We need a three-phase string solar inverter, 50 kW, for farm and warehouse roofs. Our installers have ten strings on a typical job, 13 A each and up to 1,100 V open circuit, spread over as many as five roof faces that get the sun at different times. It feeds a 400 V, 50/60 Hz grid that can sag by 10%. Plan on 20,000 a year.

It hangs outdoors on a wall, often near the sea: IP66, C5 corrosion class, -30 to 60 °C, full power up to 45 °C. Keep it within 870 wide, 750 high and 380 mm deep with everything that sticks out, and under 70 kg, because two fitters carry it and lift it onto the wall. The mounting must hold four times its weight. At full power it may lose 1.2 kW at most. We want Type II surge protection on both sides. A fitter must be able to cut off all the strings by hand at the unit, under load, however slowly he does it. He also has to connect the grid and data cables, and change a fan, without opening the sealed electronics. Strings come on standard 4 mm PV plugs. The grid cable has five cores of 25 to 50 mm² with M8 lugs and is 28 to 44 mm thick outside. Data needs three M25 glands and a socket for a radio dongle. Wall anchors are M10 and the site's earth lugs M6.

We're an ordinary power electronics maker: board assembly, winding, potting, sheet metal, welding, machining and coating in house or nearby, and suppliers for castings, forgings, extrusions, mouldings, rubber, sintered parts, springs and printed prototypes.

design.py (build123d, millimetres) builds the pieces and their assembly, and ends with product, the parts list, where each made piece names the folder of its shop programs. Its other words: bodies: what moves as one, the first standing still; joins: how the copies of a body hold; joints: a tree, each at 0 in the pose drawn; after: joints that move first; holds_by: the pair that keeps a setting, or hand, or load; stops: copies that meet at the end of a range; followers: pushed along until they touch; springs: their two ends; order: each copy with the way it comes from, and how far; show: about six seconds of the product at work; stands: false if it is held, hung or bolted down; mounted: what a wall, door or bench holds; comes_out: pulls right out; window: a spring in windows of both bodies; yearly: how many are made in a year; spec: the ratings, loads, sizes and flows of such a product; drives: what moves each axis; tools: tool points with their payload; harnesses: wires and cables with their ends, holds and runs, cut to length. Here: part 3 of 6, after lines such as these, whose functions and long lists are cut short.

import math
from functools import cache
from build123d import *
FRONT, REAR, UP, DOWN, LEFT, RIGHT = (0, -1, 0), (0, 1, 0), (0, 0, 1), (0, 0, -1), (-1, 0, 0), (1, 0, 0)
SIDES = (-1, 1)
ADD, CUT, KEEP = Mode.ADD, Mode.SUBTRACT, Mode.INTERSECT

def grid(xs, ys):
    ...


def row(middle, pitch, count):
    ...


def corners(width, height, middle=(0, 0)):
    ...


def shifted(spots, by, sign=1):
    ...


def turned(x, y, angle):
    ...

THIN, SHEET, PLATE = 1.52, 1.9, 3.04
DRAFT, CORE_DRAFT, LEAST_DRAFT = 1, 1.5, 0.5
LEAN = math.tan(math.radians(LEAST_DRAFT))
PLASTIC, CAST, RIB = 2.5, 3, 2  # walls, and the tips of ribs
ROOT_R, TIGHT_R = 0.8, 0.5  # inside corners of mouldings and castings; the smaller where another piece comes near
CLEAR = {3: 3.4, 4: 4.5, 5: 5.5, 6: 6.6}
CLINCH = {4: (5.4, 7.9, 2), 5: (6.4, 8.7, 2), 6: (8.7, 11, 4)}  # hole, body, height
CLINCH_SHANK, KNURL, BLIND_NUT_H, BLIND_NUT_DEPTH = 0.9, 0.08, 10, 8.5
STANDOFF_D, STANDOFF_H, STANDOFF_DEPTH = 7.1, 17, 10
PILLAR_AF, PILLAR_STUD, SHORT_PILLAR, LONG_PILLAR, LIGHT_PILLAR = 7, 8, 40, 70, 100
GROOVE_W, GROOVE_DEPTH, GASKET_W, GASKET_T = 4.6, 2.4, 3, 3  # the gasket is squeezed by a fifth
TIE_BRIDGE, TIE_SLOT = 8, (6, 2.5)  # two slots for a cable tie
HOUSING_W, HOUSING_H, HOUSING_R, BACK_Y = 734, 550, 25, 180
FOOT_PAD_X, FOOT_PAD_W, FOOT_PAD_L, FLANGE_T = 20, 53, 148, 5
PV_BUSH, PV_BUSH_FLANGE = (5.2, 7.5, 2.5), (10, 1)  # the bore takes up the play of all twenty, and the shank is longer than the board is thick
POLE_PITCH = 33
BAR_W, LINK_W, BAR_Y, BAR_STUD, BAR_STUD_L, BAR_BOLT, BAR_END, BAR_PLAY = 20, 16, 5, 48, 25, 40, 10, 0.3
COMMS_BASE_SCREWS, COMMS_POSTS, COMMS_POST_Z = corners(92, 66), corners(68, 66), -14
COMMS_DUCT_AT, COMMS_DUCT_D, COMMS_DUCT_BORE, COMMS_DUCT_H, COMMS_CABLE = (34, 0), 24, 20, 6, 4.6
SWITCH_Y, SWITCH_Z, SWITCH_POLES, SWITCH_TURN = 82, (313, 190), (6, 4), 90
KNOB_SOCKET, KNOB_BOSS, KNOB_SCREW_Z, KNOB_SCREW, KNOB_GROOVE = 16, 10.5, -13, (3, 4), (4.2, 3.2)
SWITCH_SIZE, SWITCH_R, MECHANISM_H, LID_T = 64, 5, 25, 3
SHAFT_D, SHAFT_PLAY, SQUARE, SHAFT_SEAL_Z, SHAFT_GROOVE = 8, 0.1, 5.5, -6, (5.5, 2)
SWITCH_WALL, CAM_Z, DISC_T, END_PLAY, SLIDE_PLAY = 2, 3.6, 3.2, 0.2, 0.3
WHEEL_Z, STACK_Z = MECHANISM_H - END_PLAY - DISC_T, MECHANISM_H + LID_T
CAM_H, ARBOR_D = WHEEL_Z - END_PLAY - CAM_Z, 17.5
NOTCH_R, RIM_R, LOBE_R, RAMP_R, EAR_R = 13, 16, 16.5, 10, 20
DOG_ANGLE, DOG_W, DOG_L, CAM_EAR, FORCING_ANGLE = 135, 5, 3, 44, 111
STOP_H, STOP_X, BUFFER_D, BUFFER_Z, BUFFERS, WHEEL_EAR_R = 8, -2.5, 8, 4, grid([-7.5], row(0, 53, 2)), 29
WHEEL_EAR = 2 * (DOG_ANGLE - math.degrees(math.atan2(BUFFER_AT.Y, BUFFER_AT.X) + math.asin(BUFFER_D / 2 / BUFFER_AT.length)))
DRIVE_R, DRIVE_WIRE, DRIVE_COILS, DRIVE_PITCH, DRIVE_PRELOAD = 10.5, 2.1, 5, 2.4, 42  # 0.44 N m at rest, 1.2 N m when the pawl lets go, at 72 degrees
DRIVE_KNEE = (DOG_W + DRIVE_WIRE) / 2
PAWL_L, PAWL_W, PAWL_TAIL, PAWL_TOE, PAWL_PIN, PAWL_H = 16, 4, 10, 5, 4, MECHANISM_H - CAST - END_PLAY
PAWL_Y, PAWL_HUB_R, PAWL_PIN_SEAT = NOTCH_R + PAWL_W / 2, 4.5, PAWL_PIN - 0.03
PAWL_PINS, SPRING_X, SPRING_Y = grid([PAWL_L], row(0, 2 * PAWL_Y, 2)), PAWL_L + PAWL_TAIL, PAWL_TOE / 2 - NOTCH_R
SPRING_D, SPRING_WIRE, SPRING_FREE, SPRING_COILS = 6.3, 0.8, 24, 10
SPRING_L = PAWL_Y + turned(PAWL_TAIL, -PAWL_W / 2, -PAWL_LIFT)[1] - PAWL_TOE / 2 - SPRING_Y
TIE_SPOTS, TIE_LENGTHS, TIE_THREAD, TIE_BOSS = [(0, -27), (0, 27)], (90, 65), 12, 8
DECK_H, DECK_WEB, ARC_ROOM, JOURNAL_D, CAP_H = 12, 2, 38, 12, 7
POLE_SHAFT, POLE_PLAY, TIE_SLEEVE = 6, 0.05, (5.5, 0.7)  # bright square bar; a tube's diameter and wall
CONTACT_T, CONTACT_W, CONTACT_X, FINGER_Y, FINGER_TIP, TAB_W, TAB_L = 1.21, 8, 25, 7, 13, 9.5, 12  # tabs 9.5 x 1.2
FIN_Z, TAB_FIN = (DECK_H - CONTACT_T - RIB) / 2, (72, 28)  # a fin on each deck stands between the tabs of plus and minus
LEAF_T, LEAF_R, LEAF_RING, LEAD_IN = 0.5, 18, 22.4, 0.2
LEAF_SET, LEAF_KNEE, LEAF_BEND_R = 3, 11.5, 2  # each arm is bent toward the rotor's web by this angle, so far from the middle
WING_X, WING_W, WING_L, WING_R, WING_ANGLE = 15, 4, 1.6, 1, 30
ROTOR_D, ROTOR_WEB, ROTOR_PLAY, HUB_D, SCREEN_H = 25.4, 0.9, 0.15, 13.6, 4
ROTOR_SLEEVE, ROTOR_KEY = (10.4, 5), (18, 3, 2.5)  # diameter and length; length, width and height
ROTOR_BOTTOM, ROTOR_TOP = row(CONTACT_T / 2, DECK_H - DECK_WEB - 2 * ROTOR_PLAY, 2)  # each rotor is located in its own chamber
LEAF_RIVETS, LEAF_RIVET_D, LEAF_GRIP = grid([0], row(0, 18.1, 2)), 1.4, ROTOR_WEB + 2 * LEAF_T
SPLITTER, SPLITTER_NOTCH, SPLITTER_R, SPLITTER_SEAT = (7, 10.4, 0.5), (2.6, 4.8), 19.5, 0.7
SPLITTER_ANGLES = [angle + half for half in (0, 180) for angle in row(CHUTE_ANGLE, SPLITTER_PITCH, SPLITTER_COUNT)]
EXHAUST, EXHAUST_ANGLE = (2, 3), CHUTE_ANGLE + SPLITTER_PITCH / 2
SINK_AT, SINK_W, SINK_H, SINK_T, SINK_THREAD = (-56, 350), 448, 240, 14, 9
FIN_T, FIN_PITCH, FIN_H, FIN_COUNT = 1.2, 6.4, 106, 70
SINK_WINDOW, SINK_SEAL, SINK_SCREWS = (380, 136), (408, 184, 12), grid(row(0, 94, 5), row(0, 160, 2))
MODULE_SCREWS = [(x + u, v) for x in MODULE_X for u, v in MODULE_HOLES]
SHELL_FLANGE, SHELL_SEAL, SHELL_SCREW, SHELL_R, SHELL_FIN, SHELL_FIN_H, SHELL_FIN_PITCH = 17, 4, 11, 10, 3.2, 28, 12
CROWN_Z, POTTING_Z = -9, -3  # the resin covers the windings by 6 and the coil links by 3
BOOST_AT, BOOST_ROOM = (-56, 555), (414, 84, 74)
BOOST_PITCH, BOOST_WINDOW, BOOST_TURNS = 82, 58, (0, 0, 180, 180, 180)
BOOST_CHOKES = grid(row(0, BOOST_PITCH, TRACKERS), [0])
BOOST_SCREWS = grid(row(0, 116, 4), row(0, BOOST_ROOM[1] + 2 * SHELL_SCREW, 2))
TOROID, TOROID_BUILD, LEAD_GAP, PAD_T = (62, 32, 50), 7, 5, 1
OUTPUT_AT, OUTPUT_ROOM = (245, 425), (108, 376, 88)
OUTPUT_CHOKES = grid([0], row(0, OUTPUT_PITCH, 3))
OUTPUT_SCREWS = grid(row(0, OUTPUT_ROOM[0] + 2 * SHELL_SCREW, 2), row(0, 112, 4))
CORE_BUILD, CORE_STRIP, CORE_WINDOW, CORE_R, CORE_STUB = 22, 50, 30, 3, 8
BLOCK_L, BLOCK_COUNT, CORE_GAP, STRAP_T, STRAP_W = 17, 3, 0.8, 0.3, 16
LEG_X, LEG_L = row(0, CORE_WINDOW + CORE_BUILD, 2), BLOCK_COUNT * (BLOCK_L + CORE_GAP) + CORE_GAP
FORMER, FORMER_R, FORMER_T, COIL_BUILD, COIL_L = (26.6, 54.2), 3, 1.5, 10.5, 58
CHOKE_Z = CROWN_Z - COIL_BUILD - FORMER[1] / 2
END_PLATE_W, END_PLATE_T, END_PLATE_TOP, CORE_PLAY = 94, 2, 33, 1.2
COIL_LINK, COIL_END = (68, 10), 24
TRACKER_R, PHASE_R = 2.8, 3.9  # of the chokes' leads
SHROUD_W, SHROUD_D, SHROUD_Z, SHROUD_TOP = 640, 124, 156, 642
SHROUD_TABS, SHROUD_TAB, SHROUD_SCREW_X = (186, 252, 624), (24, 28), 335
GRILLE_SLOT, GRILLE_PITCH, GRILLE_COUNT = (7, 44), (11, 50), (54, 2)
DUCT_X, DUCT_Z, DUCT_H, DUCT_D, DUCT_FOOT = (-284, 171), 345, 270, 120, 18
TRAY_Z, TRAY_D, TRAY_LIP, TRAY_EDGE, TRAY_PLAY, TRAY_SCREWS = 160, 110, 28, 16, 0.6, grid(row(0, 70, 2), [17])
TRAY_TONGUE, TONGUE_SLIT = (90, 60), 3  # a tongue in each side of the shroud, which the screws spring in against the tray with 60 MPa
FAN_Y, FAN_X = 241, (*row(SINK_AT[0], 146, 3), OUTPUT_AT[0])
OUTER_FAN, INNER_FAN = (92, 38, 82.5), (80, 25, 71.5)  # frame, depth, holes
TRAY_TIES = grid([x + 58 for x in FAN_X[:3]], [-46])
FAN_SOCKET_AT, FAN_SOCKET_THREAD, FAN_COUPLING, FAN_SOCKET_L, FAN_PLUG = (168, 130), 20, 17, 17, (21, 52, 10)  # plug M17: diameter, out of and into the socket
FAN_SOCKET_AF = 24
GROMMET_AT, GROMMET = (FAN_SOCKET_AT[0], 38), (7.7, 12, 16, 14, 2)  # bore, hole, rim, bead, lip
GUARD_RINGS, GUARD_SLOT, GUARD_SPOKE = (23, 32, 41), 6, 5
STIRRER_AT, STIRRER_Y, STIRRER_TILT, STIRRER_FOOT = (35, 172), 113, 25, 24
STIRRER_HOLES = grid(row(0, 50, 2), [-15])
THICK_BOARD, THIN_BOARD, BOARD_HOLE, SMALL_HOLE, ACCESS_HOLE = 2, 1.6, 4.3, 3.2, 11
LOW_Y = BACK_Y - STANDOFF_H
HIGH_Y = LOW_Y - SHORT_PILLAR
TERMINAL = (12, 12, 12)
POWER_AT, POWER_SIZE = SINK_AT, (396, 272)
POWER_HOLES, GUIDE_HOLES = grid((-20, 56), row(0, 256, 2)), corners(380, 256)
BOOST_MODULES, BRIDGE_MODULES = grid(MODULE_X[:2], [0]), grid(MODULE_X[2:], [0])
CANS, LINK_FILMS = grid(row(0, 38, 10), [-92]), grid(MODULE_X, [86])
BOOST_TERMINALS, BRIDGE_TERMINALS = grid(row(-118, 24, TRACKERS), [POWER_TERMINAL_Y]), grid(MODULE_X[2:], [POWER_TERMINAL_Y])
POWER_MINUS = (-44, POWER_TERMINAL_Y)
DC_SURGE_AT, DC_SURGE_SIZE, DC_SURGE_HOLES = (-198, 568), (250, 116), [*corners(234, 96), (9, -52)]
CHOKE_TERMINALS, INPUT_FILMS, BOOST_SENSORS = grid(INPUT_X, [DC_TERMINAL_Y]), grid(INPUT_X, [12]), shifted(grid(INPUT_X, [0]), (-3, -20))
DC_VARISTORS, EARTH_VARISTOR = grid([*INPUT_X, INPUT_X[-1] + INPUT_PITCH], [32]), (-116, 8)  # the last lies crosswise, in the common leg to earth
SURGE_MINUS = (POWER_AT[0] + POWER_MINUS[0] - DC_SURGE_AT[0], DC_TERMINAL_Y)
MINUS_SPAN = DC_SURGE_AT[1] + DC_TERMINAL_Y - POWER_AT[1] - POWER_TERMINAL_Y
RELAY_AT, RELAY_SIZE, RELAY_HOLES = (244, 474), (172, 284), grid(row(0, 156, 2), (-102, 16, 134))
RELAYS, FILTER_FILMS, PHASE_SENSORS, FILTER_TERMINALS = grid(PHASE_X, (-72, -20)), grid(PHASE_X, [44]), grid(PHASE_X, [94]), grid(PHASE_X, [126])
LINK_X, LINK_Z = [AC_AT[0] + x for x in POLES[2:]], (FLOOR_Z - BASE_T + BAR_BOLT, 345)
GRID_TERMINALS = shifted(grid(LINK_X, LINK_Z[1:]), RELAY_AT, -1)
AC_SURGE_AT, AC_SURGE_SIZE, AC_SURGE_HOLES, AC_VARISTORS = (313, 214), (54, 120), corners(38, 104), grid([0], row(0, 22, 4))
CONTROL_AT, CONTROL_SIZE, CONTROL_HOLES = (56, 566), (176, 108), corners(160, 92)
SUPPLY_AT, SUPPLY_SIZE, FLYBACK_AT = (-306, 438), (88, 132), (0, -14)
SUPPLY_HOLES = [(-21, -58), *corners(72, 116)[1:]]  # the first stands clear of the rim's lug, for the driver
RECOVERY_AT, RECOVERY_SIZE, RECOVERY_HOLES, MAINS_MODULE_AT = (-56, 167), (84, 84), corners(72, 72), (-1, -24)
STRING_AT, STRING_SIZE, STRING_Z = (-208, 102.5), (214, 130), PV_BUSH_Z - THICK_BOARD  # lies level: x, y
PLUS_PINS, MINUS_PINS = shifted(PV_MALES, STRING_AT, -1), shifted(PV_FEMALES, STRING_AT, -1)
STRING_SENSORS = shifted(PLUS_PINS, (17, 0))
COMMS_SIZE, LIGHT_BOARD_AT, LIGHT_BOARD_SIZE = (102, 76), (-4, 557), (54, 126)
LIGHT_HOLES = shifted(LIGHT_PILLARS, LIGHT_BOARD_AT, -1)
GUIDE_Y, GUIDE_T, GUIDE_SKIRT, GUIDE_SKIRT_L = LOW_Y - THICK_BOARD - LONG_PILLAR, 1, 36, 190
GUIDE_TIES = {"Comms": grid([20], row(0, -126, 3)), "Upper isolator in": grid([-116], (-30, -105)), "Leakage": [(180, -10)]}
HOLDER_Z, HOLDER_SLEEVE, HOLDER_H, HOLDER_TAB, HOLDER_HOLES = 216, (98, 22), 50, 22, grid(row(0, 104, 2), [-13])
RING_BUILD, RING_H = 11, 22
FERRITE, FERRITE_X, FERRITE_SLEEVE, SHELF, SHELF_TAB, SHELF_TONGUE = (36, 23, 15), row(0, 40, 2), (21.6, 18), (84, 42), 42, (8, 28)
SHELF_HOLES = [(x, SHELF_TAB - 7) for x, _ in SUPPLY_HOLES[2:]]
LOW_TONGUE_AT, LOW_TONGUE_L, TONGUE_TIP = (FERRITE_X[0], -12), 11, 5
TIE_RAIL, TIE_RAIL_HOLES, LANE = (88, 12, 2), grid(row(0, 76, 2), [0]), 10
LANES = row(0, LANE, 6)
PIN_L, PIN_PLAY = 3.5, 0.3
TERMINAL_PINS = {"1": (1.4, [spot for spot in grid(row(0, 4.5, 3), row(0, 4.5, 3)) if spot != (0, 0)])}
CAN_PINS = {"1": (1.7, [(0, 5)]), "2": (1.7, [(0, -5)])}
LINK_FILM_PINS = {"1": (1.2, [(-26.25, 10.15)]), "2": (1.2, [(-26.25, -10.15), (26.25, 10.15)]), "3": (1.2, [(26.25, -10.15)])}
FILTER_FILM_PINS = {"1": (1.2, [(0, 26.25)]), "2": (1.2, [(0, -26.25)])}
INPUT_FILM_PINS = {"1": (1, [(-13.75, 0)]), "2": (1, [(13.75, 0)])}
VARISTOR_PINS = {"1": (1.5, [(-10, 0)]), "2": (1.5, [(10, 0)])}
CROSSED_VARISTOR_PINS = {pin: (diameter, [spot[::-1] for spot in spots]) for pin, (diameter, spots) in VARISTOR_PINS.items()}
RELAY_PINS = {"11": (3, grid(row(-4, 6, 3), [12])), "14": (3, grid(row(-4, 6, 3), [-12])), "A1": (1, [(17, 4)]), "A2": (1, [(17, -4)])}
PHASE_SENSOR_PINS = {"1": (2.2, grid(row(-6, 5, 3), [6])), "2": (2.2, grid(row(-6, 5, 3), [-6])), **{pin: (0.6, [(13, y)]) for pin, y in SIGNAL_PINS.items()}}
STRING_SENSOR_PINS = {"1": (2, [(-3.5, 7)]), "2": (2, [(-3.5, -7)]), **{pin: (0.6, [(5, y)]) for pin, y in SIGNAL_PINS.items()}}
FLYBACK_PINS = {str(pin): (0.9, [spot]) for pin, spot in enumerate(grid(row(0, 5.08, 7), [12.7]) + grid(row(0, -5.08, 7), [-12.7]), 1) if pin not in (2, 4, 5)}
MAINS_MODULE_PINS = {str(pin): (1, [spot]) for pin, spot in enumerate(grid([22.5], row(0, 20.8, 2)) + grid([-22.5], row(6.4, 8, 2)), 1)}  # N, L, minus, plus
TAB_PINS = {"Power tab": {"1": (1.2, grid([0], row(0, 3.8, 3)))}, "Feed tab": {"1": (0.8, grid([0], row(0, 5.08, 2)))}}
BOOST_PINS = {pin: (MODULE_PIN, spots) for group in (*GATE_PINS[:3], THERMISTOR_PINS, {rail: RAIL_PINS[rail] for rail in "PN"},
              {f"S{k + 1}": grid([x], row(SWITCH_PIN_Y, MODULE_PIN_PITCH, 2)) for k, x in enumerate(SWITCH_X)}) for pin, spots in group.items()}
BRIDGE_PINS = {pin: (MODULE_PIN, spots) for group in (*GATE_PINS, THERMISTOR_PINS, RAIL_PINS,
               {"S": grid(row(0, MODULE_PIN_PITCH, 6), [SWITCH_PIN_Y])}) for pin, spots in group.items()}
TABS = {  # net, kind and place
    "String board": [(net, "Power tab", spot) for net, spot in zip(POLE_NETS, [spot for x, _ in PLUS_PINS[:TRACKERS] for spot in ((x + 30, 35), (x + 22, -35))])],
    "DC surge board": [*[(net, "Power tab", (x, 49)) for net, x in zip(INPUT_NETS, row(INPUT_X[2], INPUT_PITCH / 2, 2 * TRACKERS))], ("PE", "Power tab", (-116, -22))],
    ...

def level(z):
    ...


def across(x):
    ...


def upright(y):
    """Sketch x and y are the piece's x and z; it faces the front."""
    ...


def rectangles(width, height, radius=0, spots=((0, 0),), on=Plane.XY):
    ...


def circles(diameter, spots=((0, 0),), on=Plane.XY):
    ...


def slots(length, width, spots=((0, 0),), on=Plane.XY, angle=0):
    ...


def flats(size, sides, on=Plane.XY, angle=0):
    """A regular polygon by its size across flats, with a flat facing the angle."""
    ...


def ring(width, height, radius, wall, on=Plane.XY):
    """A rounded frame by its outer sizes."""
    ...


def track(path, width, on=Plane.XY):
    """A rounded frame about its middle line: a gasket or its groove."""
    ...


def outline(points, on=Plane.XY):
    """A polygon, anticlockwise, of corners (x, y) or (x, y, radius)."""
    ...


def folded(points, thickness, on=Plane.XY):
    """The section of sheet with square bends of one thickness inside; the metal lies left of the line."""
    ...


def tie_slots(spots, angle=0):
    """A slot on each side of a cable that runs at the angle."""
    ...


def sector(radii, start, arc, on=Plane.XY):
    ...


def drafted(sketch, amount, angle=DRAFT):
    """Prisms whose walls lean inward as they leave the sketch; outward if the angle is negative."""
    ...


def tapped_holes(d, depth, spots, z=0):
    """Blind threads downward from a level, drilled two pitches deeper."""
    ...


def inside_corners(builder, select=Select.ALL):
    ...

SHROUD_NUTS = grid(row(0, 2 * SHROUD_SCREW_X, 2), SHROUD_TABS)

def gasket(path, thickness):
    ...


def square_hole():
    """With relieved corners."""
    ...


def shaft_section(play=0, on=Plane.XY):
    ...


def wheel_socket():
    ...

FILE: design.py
def make_tie_sleeve(length):
    """Insulates a tie screw from the joints between the decks, and lines the decks up."""
    diameter, wall = TIE_SLEEVE
    with BuildPart() as sleeve:
        extrude(circles(diameter), length)
        Hole(diameter / 2 - wall)
    return sleeve.part


def ear(arc, reach):
    return sector((NOTCH_R - 1, reach), -arc / 2, arc)


def dog(reach, on=Plane.XY):
    return rectangles(DOG_L, DOG_W, TIGHT_R, [(reach - DOG_L / 2, 0)], on)


def cam_outline():
    with BuildSketch() as sketch:
        Circle(NOTCH_R)
        add(circles(2 * RAMP_R, [turned(LOBE_R - RAMP_R, 0, side * SWITCH_TURN / 2) for side in SIDES]))
        add([sector((NOTCH_R - 1, LOBE_R), -SWITCH_TURN / 2, SWITCH_TURN), ear(CAM_EAR, EAR_R)])
    return sketch.sketch


def make_switch_cam():
    """Turns with the knob: its dog winds the drive spring, and near each end of the turn its lobe lifts a pawl."""
    with BuildPart() as cam:
        extrude(cam_outline(), DISC_T)
        extrude(circles(JOURNAL_D - SHAFT_PLAY), CAM_H)
        extrude(dog(LOBE_R), CAM_H)
        extrude(square_hole(), CAM_H, mode=CUT)
    return cam.part


def wheel_outline():
    with BuildSketch() as sketch:
        Circle(RIM_R)
        with Locations(Rot(0, 0, -DOG_ANGLE) * Pos(-SLIDE_PLAY, SLIDE_PLAY)):
            Rectangle(2 * RIM_R, 2 * RIM_R, align=(Align.MIN, Align.MAX), mode=CUT)
        Circle(NOTCH_R)
        add(ear(WHEEL_EAR, WHEEL_EAR_R))
    return sketch.sketch


def wheel_dogs():
    with BuildSketch() as sketch:
        add(dog(EAR_R))
        for side in SIDES:
            add(dog(RIM_R - TIGHT_R), rotation=side * FORCING_ANGLE)
    return sketch.sketch


def make_latch_wheel():
    """Turns with the rotors. One pawl stands in its notch at OFF, the other at ON; freed, it flies round however slow the hand is.

    If the contacts stick, the cam's dog drives the spring's leg against one of two lugs at 81 degrees. Play and twist take half of the 9 degrees
    that are left; with the rest, 1.2 at the contacts, the hand itself shears the weld, or else the knob stops short of OFF and springs back.
    """
    nose = STACK_Z - END_PLAY - WHEEL_Z
    with BuildPart() as wheel:
        extrude(wheel_outline(), DISC_T)
        extrude(circles(JOURNAL_D - SLIDE_PLAY), nose)
        extrude(circles(ARBOR_D), DISC_T - CAM_H)
        extrude(circles(JOURNAL_D), DISC_T - CAM_H, mode=CUT)
        extrude(wheel_dogs(), DISC_T - CAM_H)
        extrude(wheel_socket(), nose, mode=CUT)
    return wheel.part


def make_stop_buffer():
    """90 Shore A; it takes the 0.8 J that wheel and rotors have left at the end of their flight."""
    with BuildPart() as buffer:
        extrude(circles(BUFFER_D), MECHANISM_H - END_PLAY - BUFFER_Z)
    return buffer.part


def make_drive_spring():
    """Its legs pinch the dogs of cam and wheel, so that it is wound up whichever way the knob turns."""
    with BuildLine() as path:
        coil = Helix(DRIVE_PITCH, DRIVE_COILS * DRIVE_PITCH, DRIVE_R)
        for end, side in enumerate(SIDES):
            way = side * Vector(REAR)
            knee = TangentArc(coil @ end, coil @ end + (way + RIGHT) * DRIVE_KNEE, tangent=way)
            Line(knee @ 1, knee @ 1 + (EAR_R - DRIVE_R - DRIVE_KNEE, 0, 0))
    with BuildPart() as spring:
        sweep(circles(DRIVE_WIRE, on=Plane(path.wire() @ 0, z_dir=path.wire() % 0)), path.wire())
    return spring.part


def pawl_outline():
    with BuildSketch() as sketch:
        Circle(PAWL_HUB_R)
        add(rectangles(PAWL_L, PAWL_W, 0.3, [(-PAWL_L / 2, 0)]))
        SlotCenterPoint((PAWL_TAIL / 2, -PAWL_W / 4), (PAWL_TAIL, -PAWL_W / 2), PAWL_TOE)
        fillet([corner for corner in sketch.vertices() if abs(Vector(corner).length - PAWL_HUB_R) < 0.01], 1.5)
        Circle((PAWL_PIN + SHAFT_PLAY) / 2, mode=CUT)
    return sketch.sketch


def make_pawl():
    with BuildPart() as pawl:
        extrude(pawl_outline(), PAWL_H / 2, both=True)
    return pawl.part


def make_pawl_spring():
    """Lies between the tails of both pawls."""
    with BuildPart() as spring:
        extrude(circles(SPRING_D), SPRING_L)
        Hole(SPRING_D / 2 - SPRING_WIRE)
    return spring.part


def make_switch_lid():
    with BuildPart() as lid:
        extrude(rectangles(SWITCH_SIZE, SWITCH_SIZE, SWITCH_R), LID_T)
        add(drafted(slots(12, 1.8, [(SPRING_X, 0)], angle=90), CAST + SPRING_D + SLIDE_PLAY - MECHANISM_H))  # keeps the pawls' spring down
        fillet(inside_corners(lid), TIGHT_R)
        Hole(JOURNAL_D / 2)
        extrude(circles(CLEAR[4], TIE_SPOTS), LID_T, mode=CUT)
        extrude(circles(PAWL_PIN + SHAFT_PLAY, PAWL_PINS), LID_T, mode=CUT)
    return lid.part


def arc_chamber(on, way, seat):
    """Half the room that the leaves sweep, with seats for the splitters."""
    with BuildSketch(on.offset(way * seat)) as seats:
        with Locations(*[Rot(0, 0, angle) * Pos(SPLITTER_R, 0) for angle in SPLITTER_ANGLES]):
            Rectangle(SPLITTER[0] + END_PLAY, SPLITTER_SEAT)
    return drafted(circles(ARC_ROOM, on=on), way * (DECK_H - DECK_WEB) / 2) + drafted(seats.sketch, -way * seat, -LEAST_DRAFT)


def deck_blank(height, parting=0):
    """A deck or the end cap, with the hollow that roofs the arc chamber of the deck before it."""
    with BuildPart() as blank:
        for reach in filter(None, (height - parting, -parting)):
            extrude(rectangles(SWITCH_SIZE, SWITCH_SIZE, SWITCH_R, on=level(parting)), reach, taper=DRAFT)
        add(arc_chamber(level(0), 1, (SPLITTER[1] - CONTACT_T) / 2 + END_PLAY), mode=CUT)
        add(drafted(circles(TIE_SLEEVE[0] + SHAFT_PLAY, TIE_SPOTS), height, -LEAST_DRAFT), mode=CUT)
    return blank.part


def contact_outline(finger_y, play=0):
    """A fixed contact: the finger points at the shaft, the leg leaves the deck at the top as a tab."""
    half, edge = CONTACT_W / 2 + play, SWITCH_SIZE / 2
    inner, outer, tab = CONTACT_X - half, CONTACT_X + half, TAB_W / 2
    return outline([(FINGER_TIP, finger_y - half, 1.5), (outer, finger_y - half, 2), (outer, edge), (CONTACT_X + tab, edge), (CONTACT_X + tab, edge + TAB_L, 1.5),
                    (CONTACT_X - tab, edge + TAB_L, 1.5), (CONTACT_X - tab, edge), (inner, edge), (inner, finger_y + half, 1), (FINGER_TIP, finger_y + half, 1.5)])


def make_switch_deck():
    top, knee = level(DECK_H), turned(SPLITTER_R + SPLITTER[0] / 2 + 3, 0, EXHAUST_ANGLE)
    with BuildSketch() as exhaust:  # round a corner and out of both sides, at the far end from the tabs
        SlotCenterPoint(Vector(knee) / 2, knee, EXHAUST[0])
        SlotCenterPoint((SWITCH_SIZE / 2, knee[1]), knee, EXHAUST[0])
        mirror(about=Plane.YZ)
    with BuildPart() as deck:
        extrude(rectangles(*TAB_FIN, 3, [(0, SWITCH_SIZE / 2)], level(FIN_Z)), RIB, taper=DRAFT)
        extrude(rectangles(SWITCH_SIZE - RIB, SWITCH_SIZE - RIB, SWITCH_R), DECK_H, mode=CUT)
        add(deck_blank(DECK_H, FIN_Z))
        add(arc_chamber(top, -1, (SPLITTER[1] + CONTACT_T) / 2), mode=CUT)
        with BuildSketch(top):  # the contacts' beds open into the chamber only where the fingers fill them
            add(contact_outline(FINGER_Y, SHAFT_PLAY))
            mirror(about=Plane.YZ, mode=Mode.REPLACE)
            add(contact_outline(-FINGER_Y, SHAFT_PLAY))
        extrude(amount=-CONTACT_T, mode=CUT)
        extrude(top * exhaust.sketch, -EXHAUST[1], mode=CUT)
        Hole(JOURNAL_D / 2)
    return deck.part


def make_arc_splitter():
    """A steel U astride the leaves' path; it draws the arc into its notch and splits it."""
    with BuildPart() as splitter:
        with BuildSketch():
            RectangleRounded(*SPLITTER[:2], TIGHT_R)
            add(rectangles(2 * SPLITTER_NOTCH[0], SPLITTER_NOTCH[1], TIGHT_R, [(-SPLITTER[0] / 2, 0)]), mode=CUT)
        extrude(amount=SPLITTER[2] / 2, both=True)
    return splitter.part


def make_switch_cap():
    """Its peg carries the last rotor and keeps the pole shaft in."""
    with BuildPart() as cap:
        add(deck_blank(CAP_H))
        add(drafted(circles(ROTOR_SLEEVE[0], on=level(CAP_H)), -CAP_H, LEAST_DRAFT))
    return cap.part


def fixed_contact(finger_y):
    with BuildPart() as contact:
        extrude(contact_outline(finger_y), CONTACT_T / 2, both=True)
        fillet(contact.edges().filter_by(Plane.XY), LEAD_IN)  # tumbled edges, on which the leaves ride up
        with Locations((CONTACT_X, SWITCH_SIZE / 2 + TAB_L / 2)):
            Hole(1)
    return contact.part


def make_short_contact():
    return fixed_contact(FINGER_Y)


def make_long_contact():
    return fixed_contact(-FINGER_Y)


def make_switch_rotor():
    """Slides onto the pole shaft, which its sleeve, nested in the rotor before it, keeps 12 from the leaves.

    Key, screen and rivets drive the leaves, with 60 MPa at 5 N m. The screen keeps their rings 8 from each fixed contact.
    """
    foot, (sleeve, lap) = ROTOR_BOTTOM - DECK_WEB, ROTOR_SLEEVE
    with BuildSketch() as screen:
        Circle(ROTOR_D / 2)
        Circle(LEAF_RING / 2 + SLIDE_PLAY, mode=CUT)
        Rectangle(ARC_ROOM, CONTACT_W + END_PLAY, mode=CUT)
    with BuildPart() as rotor:
        extrude(circles(ROTOR_D), ROTOR_WEB / 2, both=True)
        for side, end in zip(SIDES, (ROTOR_BOTTOM, ROTOR_TOP)):
            face = level(side * ROTOR_WEB / 2)
            add(drafted(circles(HUB_D), end, LEAST_DRAFT) + drafted(face * screen.sketch, side * (SCREEN_H - ROTOR_WEB / 2)))
            add(drafted(rectangles(*ROTOR_KEY[:2], TIGHT_R), side * ROTOR_KEY[2]))
        extrude(circles(JOURNAL_D - SLIDE_PLAY, on=level(ROTOR_BOTTOM)), -DECK_WEB)
        add(drafted(circles(sleeve, on=level(foot)), -lap, LEAST_DRAFT))
        fillet(inside_corners(rotor, Select.LAST), 2 * ROTOR_PLAY)
        add(drafted(circles(sleeve + END_PLAY, on=level(ROTOR_TOP)), -lap, LEAST_DRAFT), mode=CUT)
        fillet(inside_corners(rotor, Select.LAST), 2 * ROTOR_PLAY)
        add(drafted(shaft_section(POLE_PLAY, level(ROTOR_TOP - lap)), -DECK_H, -LEAST_DRAFT), mode=CUT)
        extrude(circles(LEAF_RIVET_D + SHAFT_PLAY, LEAF_RIVETS), ROTOR_WEB, both=True, mode=CUT)
    return rotor.part


def make_contact_leaf():
    """Two leaves are riveted to each other through a rotor's web, on whose rim their bent arms rest. A fixed contact lifts the arms off it, 0.5 from
    their free shape, and is pinched with 4.3 N by metal alone; wings lead in. Six poles drag with 0.22 N m greased, and 0.8 N m dry."""
    with BuildSketch() as wing:
        add(sector((WING_R, WING_R + LEAF_T), -90, WING_ANGLE))
        with Locations(Rot(0, 0, WING_ANGLE) * Pos(WING_L / 2, -WING_R - LEAF_T / 2)):
            Rectangle(WING_L, LEAF_T)
    with BuildSketch() as plan:
        Rectangle(2 * (LEAF_R - LEAD_IN), CONTACT_W)
        Circle(LEAF_RING / 2)
        add([circles(HUB_D + END_PLAY), circles(LEAF_RIVET_D + SHAFT_PLAY, LEAF_RIVETS)], mode=CUT)
        RectangleRounded(ROTOR_KEY[0] + END_PLAY, ROTOR_KEY[1] + SHAFT_PLAY, TIGHT_R, mode=CUT)
    with BuildPart() as leaf:
        with BuildSketch(Plane.XZ):
            Rectangle(LEAF_KNEE, LEAF_T, align=Align.MIN)
            with Locations((LEAF_KNEE, -LEAF_BEND_R)):
                add(sector((LEAF_BEND_R, LEAF_BEND_R + LEAF_T), 90 - LEAF_SET, LEAF_SET))
                with Locations(Rot(0, 0, -LEAF_SET) * Pos(0, LEAF_BEND_R)):
                    Rectangle(LEAF_R, LEAF_T, align=Align.MIN)
        extrude(amount=LEAF_R, both=True)
        extrude(plan.sketch, LEAF_R, both=True, mode=KEEP)
        arm = Pos(LEAF_KNEE, 0, -LEAF_BEND_R) * Rot(0, LEAF_SET, 0) * Pos(0, 0, LEAF_BEND_R)
        with BuildSketch(Plane(arm * across(WING_X - LEAF_KNEE).location)):
            with Locations((CONTACT_W / 2, WING_R + LEAF_T)):
                add(wing.sketch)
            mirror(about=Plane.YZ)
        extrude(amount=WING_W / 2, both=True)
        mirror(about=Plane.YZ)
    return leaf.part


# ---- Heat sink
def make_heat_sink():
    """Skived from one block; the face carries five modules (sink 17: M5 at 110 x 50)."""
    fins = [((FIN_T - SINK_W) / 2 + k * FIN_PITCH, 0) for k in range(FIN_COUNT)]
    with BuildPart() as sink:
        extrude(rectangles(SINK_W, SINK_H), -SINK_T)
        extrude(track(SINK_SEAL, GROOVE_W), -GROOVE_DEPTH, mode=CUT)
        add(tapped_holes(5, SINK_THREAD, SINK_SCREWS + MODULE_SCREWS), mode=CUT)
        extrude(rectangles(FIN_T, SINK_H, spots=fins, on=level(-SINK_T)), -FIN_H)
    return sink.part


def make_sink_gasket():
    return gasket(SINK_SEAL, GASKET_T)


# ---- Chokes
def shell_seal(room):
    return room[0] + 2 * SHELL_SEAL, room[1] + 2 * SHELL_SEAL, SHELL_R + SHELL_SEAL


def shell_room(room, wall=0):
    with BuildPart() as body:
        mouth = Plane((0, 0, 0), x_dir=RIGHT, z_dir=DOWN)
        extrude(rectangles(room[0] + 2 * wall, room[1] + 2 * wall, SHELL_R + wall, on=mouth), room[2] + wall, taper=CORE_DRAFT)
        fillet(body.edges().group_by(Axis.Z)[0], 2 + wall)
    return body.part


def choke_shell(room, screws):
    """A finned trough with a sealing flange; the fins stand upright in the air stream."""
    width, height, depth = room
    fins = row(0, SHELL_FIN_PITCH, int((width - SHELL_R) / SHELL_FIN_PITCH))
    with BuildPart() as groove:
        extrude(track(shell_seal(room), GROOVE_W), -GROOVE_DEPTH)
        draft(groove.faces().group_by(Axis.Z)[1], Plane.XY, -2 * CORE_DRAFT)
        fillet(groove.edges().group_by(Axis.Z)[0], TIGHT_R)
    with BuildPart() as fin:
        extrude(rectangles(SHELL_FIN_PITCH, height), CAST)
        extrude(slots(height - SHELL_R - 2, SHELL_FIN, angle=90), -SHELL_FIN_H, taper=CORE_DRAFT)
        fillet(inside_corners(fin), ROOT_R)
        split(bisect_by=Plane.XY, keep=Keep.BOTTOM)
    with BuildPart() as shell:
        extrude(rectangles(width + 2 * SHELL_FLANGE, height + 2 * SHELL_FLANGE, SHELL_R + SHELL_SCREW), -FLANGE_T, taper=2 * DRAFT)
        add(shell_room(room, CAST))
        fillet(shell.faces().filter_by(Axis.Z).sort_by(Axis.Z)[1].inner_wires()[0].edges(), 1.5)
        add(shell_room(room), mode=CUT)
        add(groove.part, mode=CUT)
        extrude(circles(CLEAR[5], screws), -FLANGE_T, taper=-2 * CORE_DRAFT, mode=CUT)
        with Locations(*[(x, 0, -depth - CAST) for x in fins]):
            add(fin.part)
    return shell.part


def make_boost_shell():
    return choke_shell(BOOST_ROOM, BOOST_SCREWS)


def make_output_shell():
    return choke_shell(OUTPUT_ROOM, OUTPUT_SCREWS)


def make_boost_gasket():
    return gasket(shell_seal(BOOST_ROOM), GASKET_T)


def make_output_gasket():
    return gasket(shell_seal(OUTPUT_ROOM), GASKET_T)


def toroid(build=0):
    outer, inner, height = TOROID
    with BuildPart() as body:
        revolve(rectangles((outer - inner) / 2 + 2 * build, height + 2 * build, 2 + build, [((outer + inner) / 4, 0)], Plane.XZ), Axis.Z)
    return body.part


TOROID_R, TOROID_Z = (TOROID[0] + TOROID[1]) / 4, CROWN_Z - TOROID_BUILD - TOROID[2] / 2


def make_boost_core():
    return toroid()


def make_boost_winding():
    """52 turns of 2.8 mm enamelled wire, 26 A; the leads leave at the gap between the first turn and the last."""
    with BuildPart() as winding:
        add(toroid(TOROID_BUILD))
        add(toroid(), mode=CUT)
        extrude(circles(LEAD_GAP, [(-TOROID_R, 0)]), TOROID[2], mode=CUT)
    return winding.part


def make_boost_pad():
    """Insulates the winding from the shell; the slot lets the resin into the ring's eye."""
    with BuildPart() as pad:
        extrude(circles(TOROID[0] - 4), PAD_T)
        Hole(TOROID[1] / 2 + 2)
        extrude(slots(TOROID[0], LEAD_GAP, [(0, TOROID[0] / 2)], angle=90), PAD_T, mode=CUT)
    return pad.part


def make_boost_potting():
    with BuildPart() as potting:
        add(shell_room(BOOST_ROOM))
        split(bisect_by=level(POTTING_Z), keep=Keep.BOTTOM)
        with Locations(*[(x, y, TOROID_Z) for x, y in BOOST_CHOKES]):
            add(toroid(TOROID_BUILD), mode=CUT)
        with Locations(*[(x, y, -BOOST_ROOM[2]) for x, y in BOOST_CHOKES]):
            add(make_boost_pad(), mode=CUT)
        for middle, turn in zip(BOOST_CHOKES, BOOST_TURNS):  # it is poured round the leads
            leads = shifted([turned(-TOROID_R, side * LEAD_GAP, turn) for side in SIDES], middle)
            extrude(circles(2 * TRACKER_R, leads), CROWN_Z, mode=CUT)
    return potting.part

def core_outline(grown=0, on=Plane.XY):
    """The outside of an output choke's core."""
    reach = CORE_BUILD + grown
    return rectangles(CORE_WINDOW + 2 * reach, LEG_L + 2 * (CORE_STUB + reach), CORE_R + reach, on=on)


def make_core_yoke():
    """A U of pressed iron-silicon powder; blocks of the same powder and thin spacers make up the legs."""
    with BuildPart() as yoke:
        extrude(ring(CORE_WINDOW + 2 * CORE_BUILD, 2 * (CORE_STUB + CORE_BUILD), CORE_R + CORE_BUILD, CORE_BUILD), CORE_STRIP / 2, both=True)
        split(bisect_by=Plane.XZ, keep=Keep.TOP)
    return yoke.part


def make_core_block():
    with BuildPart() as block:
        Box(CORE_BUILD, BLOCK_L, CORE_STRIP)
    return block.part


def make_gap_spacer():
    with BuildPart() as spacer:
        Box(CORE_BUILD, CORE_STRIP, CORE_GAP)
    return spacer.part


def make_core_strap():
    with BuildPart() as strap:
        extrude(core_outline(STRAP_T), STRAP_W / 2, both=True)
        extrude(core_outline(), STRAP_W / 2, both=True, mode=CUT)
    return strap.part


def make_coil_former():
    with BuildPart() as former:
        extrude(ring(*FORMER, FORMER_R, FORMER_T), COIL_L / 2, both=True)
    return former.part


COIL = (FORMER[0] + 2 * COIL_BUILD, FORMER[1] + 2 * COIL_BUILD, FORMER_R + COIL_BUILD)


def make_output_coil():
    """18 turns of copper foil 54 x 0.5 with film between them; two in series make a choke of 170 microhenries."""
    with BuildPart() as coil:
        extrude(ring(*COIL, COIL_BUILD), COIL_L / 2, both=True)
    return coil.part


def make_coil_link():
    """Joins the outer turns of a choke's two coils; the leads come from their inner turns, at the upper ends."""
    with BuildPart() as link:
        extrude(rectangles(*COIL_LINK, 2), PLATE)
    return link.part


def end_plate_outline(on=Plane.XY):
    below = OUTPUT_ROOM[2] + CHOKE_Z
    return rectangles(END_PLATE_W, END_PLATE_TOP + below, 12, [(0, (END_PLATE_TOP - below) / 2)], on)


def make_end_plate():
    """Keeps the coils off the yokes, and stands the choke on the shell's floor."""
    with BuildPart() as plate:
        extrude(end_plate_outline(), END_PLATE_T / 2, both=True)
        extrude(rectangles(CORE_BUILD + 2 * STRAP_T + CORE_PLAY, CORE_STRIP + CORE_PLAY, ROOT_R, grid(LEG_X, [0])), END_PLATE_T / 2, both=True, mode=CUT)
    return plate.part


def make_output_potting():
    with BuildPart() as choke:
        extrude(core_outline(), CORE_STRIP / 2, both=True)
        extrude(core_outline(STRAP_T), STRAP_W / 2, both=True)
        extrude(rectangles(*COIL, grid(LEG_X, [0]), Plane.XZ), COIL_L / 2, both=True)
        for side in SIDES:
            extrude(end_plate_outline(upright(side * (COIL_L + END_PLATE_T) / 2)), END_PLATE_T / 2, both=True)
        with Locations((0, -COIL_END, CROWN_Z - CHOKE_Z)):
            add(make_coil_link())
        extrude(circles(2 * PHASE_R, grid(LEG_X, [COIL_END])), -CHOKE_Z)  # its leads
    with BuildPart() as potting:
        add(shell_room(OUTPUT_ROOM))
        split(bisect_by=level(POTTING_Z), keep=Keep.BOTTOM)
        with Locations(*[(x, y, CHOKE_Z) for x, y in OUTPUT_CHOKES]):
            add(choke.part, mode=CUT)
    return potting.part


# ---- Air duct
def make_shroud():
    """A hood on six tabs: y from the back plate, z from its lower edge. The lid is folded over as the outlet grille."""
    half, height, tip = SHROUD_W / 2 - THIN, SHROUD_TOP - SHROUD_Z, SHROUD_W / 2 + SHROUD_TAB[0]
    back, side_h = SHROUD_D - THIN, height - 2 * THIN
    section = [(-tip, 0), (-half, 0), (-half, back), (half, back), (half, 0), (tip, 0)]
    with BuildPart() as shroud:
        extrude(folded(section, THIN), side_h)
        with BuildSketch(upright(0)):
            Rectangle(2 * tip, 2 * height)
            add(rectangles(2 * tip, SHROUD_TAB[1], spots=[(0, z - SHROUD_Z) for z in SHROUD_TABS]), mode=CUT)
        extrude(amount=-3 * THIN, mode=CUT)
        extrude(folded([(SHROUD_D, side_h - THIN), (SHROUD_D, height), (2, height)], THIN, across(0)), half - 2 * THIN, both=True)
        outlets = grid(row(0, GRILLE_PITCH[0], GRILLE_COUNT[0]), row(SHROUD_D / 2 - 2, GRILLE_PITCH[1], GRILLE_COUNT[1]))
        extrude(slots(*GRILLE_SLOT[::-1], outlets, level(height), 90), -THIN, mode=CUT)
        extrude(circles(CLEAR[4], shifted(SHROUD_NUTS, (0, -SHROUD_Z)), upright(0)), -THIN, mode=CUT)
        extrude(circles(CLEAR[4], shifted(TRAY_SCREWS, (FAN_Y - BACK_Y, TRAY_Z - SHROUD_Z)), across(0)), SHROUD_W / 2, both=True, mode=CUT)
        extrude(slots(2 * TRAY_TONGUE[1], TONGUE_SLIT, grid(row(FAN_Y - BACK_Y, TRAY_TONGUE[0], 2), [0]), across(0), 90), SHROUD_W / 2, both=True, mode=CUT)
    return shroud.part


def make_duct_wall():
    """An angle that keeps the air in the fins; the foot is spot welded to the shroud."""
    with BuildPart() as wall:
        extrude(folded([(DUCT_FOOT, 0), (0, 0), (0, -DUCT_D)], THIN), DUCT_H / 2, both=True)
    return wall.part


TRAY_HALF = SHROUD_W / 2 - THIN - TRAY_PLAY


def make_fan_tray():
    section = [(-TRAY_HALF, TRAY_LIP), (-TRAY_HALF, 0), (TRAY_HALF, 0), (TRAY_HALF, TRAY_LIP)]
    with BuildSketch() as guard:
        for radius in GUARD_RINGS[::-1]:
            Circle(radius + GUARD_SLOT / 2)
            Circle(radius - GUARD_SLOT / 2, mode=CUT)
        for angle in (45, -45):
            Rectangle(2 * OUTER_FAN[0], GUARD_SPOKE, rotation=angle, mode=CUT)
    with BuildPart() as tray:
        extrude(folded(section, SHEET, upright(0)), TRAY_D / 2, both=True)
        fillet(tray.edges().filter_by(Axis.X).group_by(Axis.Z)[-1], 10)  # the lips lead in
        lip = TRAY_D / 2 + 2 * SHEET  # both long edges are turned down for stiffness
        extrude(folded([(lip, -TRAY_EDGE), (lip, SHEET), (-lip, SHEET), (-lip, -TRAY_EDGE)], SHEET, across(0)), TRAY_HALF - 4 * SHEET, both=True)
        with BuildSketch():
            with Locations(*grid(FAN_X, [0])):
                add(guard.sketch)
                with GridLocations(OUTER_FAN[2], OUTER_FAN[2], 2, 2):
                    Circle(CLEAR[5] / 2)
        extrude(amount=SHEET, mode=CUT)
        extrude(tie_slots(TRAY_TIES), SHEET, mode=CUT)
        extrude(circles(GROMMET[1], [GROMMET_AT]), SHEET, mode=CUT)
        notch = rectangles(FAN_SOCKET_AF + 2, 2 * (FAN_SOCKET_L + 1), 3, [(FAN_SOCKET_AT[0], BACK_Y - FAN_Y)])  # passes the socket on the way out
        extrude(notch, TRAY_EDGE, both=True, mode=CUT)
        extrude(circles(CLINCH[4][0], TRAY_SCREWS, across(0)), TRAY_HALF, both=True, mode=CUT)
    return tray.part


def make_fan_bracket():
    """The inner fan stands on z = 0; the foot is turned down onto two standoffs."""
    size, _, pitch = INNER_FAN
    reach = LOW_Y - STIRRER_Y
    with BuildPart() as bracket:
        extrude(folded([(reach, -STIRRER_FOOT), (reach, 0), (-size / 2 - 3, 0)], THIN, across(0)), size / 2 + 3, both=True)
        extrude(circles(size - 4), -THIN, mode=CUT)
        extrude(circles(CLEAR[5], corners(pitch, pitch)), -THIN, mode=CUT)
        extrude(circles(CLEAR[4], STIRRER_HOLES, upright(reach)), THIN, mode=CUT)
    return bracket.part


def make_air_guide():
    """A clear roof over the power board, with two skirts that lead the inner fan's air."""
    half, height = POWER_SIZE[0] / 2, POWER_SIZE[1]
    edge = half + 3 * GUIDE_T
    with BuildPart() as guide:
        extrude(rectangles(2 * half, height, 4), GUIDE_T)
        extrude(folded([(edge, -GUIDE_SKIRT), (edge, GUIDE_T), (-edge, GUIDE_T), (-edge, -GUIDE_SKIRT)], GUIDE_T, upright(0)), GUIDE_SKIRT_L / 2, both=True)
        extrude(circles(CLEAR[4], GUIDE_HOLES), GUIDE_T, mode=CUT)
        extrude(tie_slots(sum(GUIDE_TIES.values(), []), 90), GUIDE_T, mode=CUT)
    return guide.part


# ---- Bars and the cores round them
def make_link_bar():
    span = LINK_Z[1] - LINK_Z[0]
    with BuildPart() as bar:
        extrude(rectangles(LINK_W, span + 2 * BAR_END, 3, [(0, span / 2)]), PLATE)
        extrude(circles(CLEAR[6]), PLATE, mode=CUT)
        extrude(slots(CLEAR[5] + 1.5, CLEAR[5], [(0, span)], angle=90), PLATE, mode=CUT)
    return bar.part


def make_minus_bar():
    """Steps from the power board up to the DC surge board."""
    rise, step = SHORT_PILLAR, MINUS_SPAN / 2
    with BuildPart() as bar:
        extrude(folded([(-BAR_END, 0), (step, 0), (step, rise), (MINUS_SPAN + BAR_END, rise)], PLATE, across(0)), BAR_W / 2, both=True)
        extrude(circles(CLEAR[5], [(0, 0), (0, MINUS_SPAN)]), rise + PLATE, mode=CUT)
    return bar.part


HOLDER_SEAT = THICK_BOARD + TERMINAL[2] + PLATE / 2
HOLDER_Y = HIGH_Y - HOLDER_SEAT


def make_core_holder():
    """A sleeve round the three link bars that carries the common-mode core and the leakage sensor."""
    length, width = HOLDER_SLEEVE
    with BuildPart() as holder:
        extrude(rectangles(length + 2 * RING_BUILD, width + 2 * RING_BUILD, 4), -PLASTIC)
        extrude(slots(length, width), HOLDER_H, taper=LEAST_DRAFT)
        extrude(slots(length - 4, width - 4, on=level(-PLASTIC)), HOLDER_H, taper=LEAST_DRAFT, mode=CUT)
        fillet(inside_corners(holder), TIGHT_R)
        extrude(rectangles(LINK_W + 1, PLATE + 1, 0.5, grid(row(0, POLE_PITCH, 3), [0])), HOLDER_H, mode=CUT)
        front = [(HOLDER_SEAT - PLASTIC - LEAN * (z - HOLDER_HOLES[0][1]), z) for z in (0, -HOLDER_TAB)]
        extrude(outline([*front, (HOLDER_SEAT, -HOLDER_TAB), (HOLDER_SEAT, 0)], across(0)), length / 2 + RING_BUILD - 1, both=True)
        fillet(inside_corners(holder, Select.LAST), TIGHT_R)
        extrude(circles(CLEAR[4], HOLDER_HOLES, upright(HOLDER_SEAT)), PLASTIC + 1, mode=CUT)
    return holder.part


def make_ring_core():
    length, width = HOLDER_SLEEVE
    with BuildPart() as core:
        extrude(slots(length + 2 * RING_BUILD, width + 2 * RING_BUILD), RING_H)
        extrude(slots(length + 2 * TIGHT_R, width + 2 * TIGHT_R), RING_H, mode=CUT)
    return core.part


def make_ferrite_shelf():
    """Each isolator's leads pass one sleeve, and are tied to its tongue; the long leads of the lower one are tied below the shelf too."""
    (width, depth), spots = SHELF, grid(FERRITE_X, [0])
    face = [(depth / 2 - PLASTIC + LEAN * (z - SHELF_HOLES[0][1]), z) for z in (SHELF_TAB, 0)]
    with BuildPart() as sleeves:
        add(drafted(circles(FERRITE_SLEEVE[0], spots), SHELF_TONGUE[1], LEAST_DRAFT))
        with BuildSketch(level(FERRITE[2] + 1)) as beside:
            Rectangle(width, depth)
            add(rectangles(SHELF_TONGUE[0], depth / 3, spots=grid(FERRITE_X, [depth / 4])), mode=CUT)
        add(drafted(beside.sketch, SHELF_TONGUE[1], -5), mode=CUT)
    with BuildPart() as shelf:
        extrude(outline([(-width / 2, -depth / 2, 12), (width / 2, -depth / 2, 12), (width / 2, depth / 2), (-width / 2, depth / 2)]), -PLASTIC)
        extrude(outline([*face, (depth / 2, 0), (depth / 2, SHELF_TAB)], across(0)), width / 2, both=True)
        fillet(inside_corners(shelf), ROOT_R)
        add([sleeves.part, *drafted(slots(SHELF_TONGUE[0], PLASTIC, [LOW_TONGUE_AT], level(-PLASTIC)), -LOW_TONGUE_L)])
        add(drafted(circles(FERRITE_SLEEVE[1], spots, level(-PLASTIC)), PLASTIC + SHELF_TONGUE[1], LEAST_DRAFT), mode=CUT)
        fillet(inside_corners(shelf), TIGHT_R)
        extrude(circles(CLEAR[4], SHELF_HOLES, upright(depth / 2)), PLASTIC + 1, mode=CUT)
    return shelf.part


def make_ferrite_ring():
    """Damps the common-mode noise that would go back to the panels."""
    with BuildPart() as core:
        extrude(circles(FERRITE[0]), FERRITE[2])
        Hole(FERRITE[1] / 2)
        chamfer(core.edges().filter_by(GeomType.CIRCLE), 0.6)
    return core.part


def make_tie_rail():
    with BuildPart() as rail:
        extrude(rectangles(*TIE_RAIL[:2], 3), TIE_RAIL[2])
        extrude(slots(*TIE_SLOT, grid(row(0, LANE, len(LANES) + 1), [0]), angle=90), TIE_RAIL[2], mode=CUT)
        extrude(circles(CLEAR[4], TIE_RAIL_HOLES), TIE_RAIL[2], mode=CUT)
    return rail.part


# ---- Bare boards
def bare_board(size, thickness, *holes):
    with BuildPart() as board:
        with BuildSketch():
            RectangleRounded(*size, 3)
            for diameter, spots in holes:
                with Locations(*spots):
                    Circle(diameter / 2, mode=CUT)
        extrude(amount=thickness)
    return board.part


def pin_holes(pins, parts):
    return [(diameter + PIN_PLAY, [spot for part in parts for spot in shifted(spots, part)]) for diameter, spots in pins.values()]


def tab_holes(board):
    return [holes for _, kind, spot in TABS[board] for holes in pin_holes(TAB_PINS[kind], [spot])]


def make_power_board():
    return bare_board(POWER_SIZE, THICK_BOARD, (BOARD_HOLE, POWER_HOLES + GUIDE_HOLES), (ACCESS_HOLE, MODULE_SCREWS),
                      *pin_holes(BOOST_PINS, BOOST_MODULES), *pin_holes(BRIDGE_PINS, BRIDGE_MODULES), *pin_holes(CAN_PINS, CANS),
                      *pin_holes(LINK_FILM_PINS, LINK_FILMS), *pin_holes(TERMINAL_PINS, BOOST_TERMINALS + BRIDGE_TERMINALS + [POWER_MINUS]), *tab_holes("Power board"))


def make_output_board():
    return bare_board(RELAY_SIZE, THICK_BOARD, (BOARD_HOLE, RELAY_HOLES), *pin_holes(RELAY_PINS, RELAYS), *pin_holes(FILTER_FILM_PINS, FILTER_FILMS),
                      *pin_holes(PHASE_SENSOR_PINS, PHASE_SENSORS), *pin_holes(TERMINAL_PINS, FILTER_TERMINALS + GRID_TERMINALS), *tab_holes("Output board"))


def make_dc_surge_board():
    return bare_board(DC_SURGE_SIZE, THICK_BOARD, (BOARD_HOLE, DC_SURGE_HOLES), *pin_holes(VARISTOR_PINS, DC_VARISTORS), *pin_holes(INPUT_FILM_PINS, INPUT_FILMS),
                      *pin_holes(STRING_SENSOR_PINS, BOOST_SENSORS), *pin_holes(TERMINAL_PINS, CHOKE_TERMINALS + [SURGE_MINUS]), *tab_holes("DC surge board"),
                      *pin_holes(CROSSED_VARISTOR_PINS, [EARTH_VARISTOR]))


def make_ac_surge_board():
    return bare_board(AC_SURGE_SIZE, THICK_BOARD, (BOARD_HOLE, AC_SURGE_HOLES), *pin_holes(VARISTOR_PINS, AC_VARISTORS), *tab_holes("AC surge board"))


def make_string_board():
    return bare_board(STRING_SIZE, THICK_BOARD, (PV_BUSH[1] + PIN_PLAY, PLUS_PINS + MINUS_PINS), *pin_holes(STRING_SENSOR_PINS, STRING_SENSORS),
                      *tab_holes("String board"))


def make_control_board():
    return bare_board(CONTROL_SIZE, THIN_BOARD, (BOARD_HOLE, CONTROL_HOLES))


def make_supply_board():
    return bare_board(SUPPLY_SIZE, THIN_BOARD, (BOARD_HOLE, SUPPLY_HOLES), *pin_holes(FLYBACK_PINS, [FLYBACK_AT]), *tab_holes("Supply board"))


def make_recovery_board():
    return bare_board(RECOVERY_SIZE, THIN_BOARD, (BOARD_HOLE, RECOVERY_HOLES), *pin_holes(MAINS_MODULE_PINS, [MAINS_MODULE_AT]), *tab_holes("Recovery board"))


def make_comms_board():
    return bare_board(COMMS_SIZE, THIN_BOARD, (SMALL_HOLE, COMMS_POSTS), (COMMS_DUCT_BORE, [COMMS_DUCT_AT]))


def make_light_board():
    return bare_board(LIGHT_BOARD_SIZE, THIN_BOARD, (BOARD_HOLE, LIGHT_HOLES))


# ---- Bought parts
HEADS = {  # diameter and height of the head, size of the drive
    "ISO4762": {4: (7, 4, 3), 5: (8.5, 5, 4), 6: (10, 6, 5)},
    "ISO7380": {5: (9.5, 2.75, 3)},
    "ISO7045": {4: (8, 3.1, 4.4), 5: (9.5, 3.7, 4.9), 6: (12, 4.6, 6.8)},
    "TAPPING": {2.9: (5.5, 2.4, 3), 3.5: (6.6, 2.9, 3.9), 4.8: (9.1, 4, 5)},
}


def make_screw(standard, d, length):
    head, high, drive = HEADS[standard][d]
    r = head / 2
    crown = {"ISO4762": [(r, 0.9 * high), (0.9 * r, high)], "ISO7380": [(r, 0.15 * high), (0.82 * r, 0.62 * high, 0.6 * r), (0.42 * r, high)]}
    point = (0.1 * d, 0.8 * d) if standard == "TAPPING" else (0.38 * d, 0.12 * d)
    section = [(0, -length), (point[0], -length), (d / 2, point[1] - length), (d / 2, 0), (r, 0),
               *crown.get(standard, [(r, 0.7 * high, 0.4 * high), (0.6 * r, high)]), (0, high)]
    with BuildPart() as screw:
        revolve(outline(section, Plane.XZ), Axis.Z)
        if standard in crown:
            extrude(flats(drive, 6, level(high), 30), -0.55 * high, mode=CUT)
        else:
            for arm in ((drive, 0.2 * d), (0.2 * d, drive)):
                extrude(rectangles(*arm, on=level(high)), -0.6 * high, mode=CUT)
    return screw.part


def make_set_screw():
    with BuildPart() as screw:
        extrude(circles(KNOB_SCREW[0]), -KNOB_SCREW[1])
        chamfer(screw.edges().sort_by(Axis.Z)[0], 0.35)
        extrude(flats(1.5, 6), -1.5, mode=CUT)
    return screw.part


def make_nut(d, size, height):
    corner = size / math.sqrt(3)
    bevel = min(corner - size / 2, height / 5)
    with BuildPart() as nut:
        revolve(outline([(d / 2, 0), (size / 2 - 0.1, 0), (corner + 0.1, bevel), (corner + 0.1, height - bevel), (size / 2 - 0.1, height), (d / 2, height)], Plane.XZ), Axis.Z)
        extrude(flats(size, 6, angle=30), height, mode=KEEP)
    return nut.part


def make_washer(bore, outside, thickness):
    with BuildPart() as washer:
        extrude(circles(outside), thickness)
        Hole(bore / 2)
    return washer.part


def make_o_ring(bore, cord):
    with BuildPart() as seal:
        Torus((bore + cord) / 2, cord / 2)
    return seal.part


def make_clinch_nut(d, blind=False):
    hole, body, height = CLINCH[d]
    with BuildPart() as nut:
        extrude(circles(body), BLIND_NUT_H if blind else height)
        extrude(circles(hole + KNURL * blind), -CLINCH_SHANK)
        extrude(circles(d, on=level(-CLINCH_SHANK)), CLINCH_SHANK + BLIND_NUT_DEPTH, mode=CUT)
    return nut.part


def make_standoff():
    with BuildPart() as standoff:
        extrude(circles(STANDOFF_D), STANDOFF_H)
        extrude(circles(STANDOFF_D + KNURL), PLATE)
        extrude(circles(4, on=level(STANDOFF_H)), -STANDOFF_DEPTH, mode=CUT)
    return standoff.part


def make_pillar(height):
    with BuildPart() as pillar:
        extrude(flats(PILLAR_AF, 6), height)
        extrude(circles(4), -PILLAR_STUD)
        extrude(circles(4, on=level(height)), -STANDOFF_DEPTH, mode=CUT)
    return pillar.part


def make_stud(d, length, head, knurl=0):
    """The head of a clinched stud takes the nut's pull, and its knurl the torque."""
    with BuildPart() as stud:
        extrude(circles(d), length)
        chamfer(stud.edges().sort_by(Axis.Z)[-1], 0.6)
        extrude(circles(d + knurl), PLATE)
        extrude(circles(head[0]), -head[1])
    return stud.part


def make_dowel(d, length):
    with BuildPart() as pin:
        extrude(circles(d), length)
        chamfer(pin.edges().filter_by(GeomType.CIRCLE), 0.1 * d)
    return pin.part
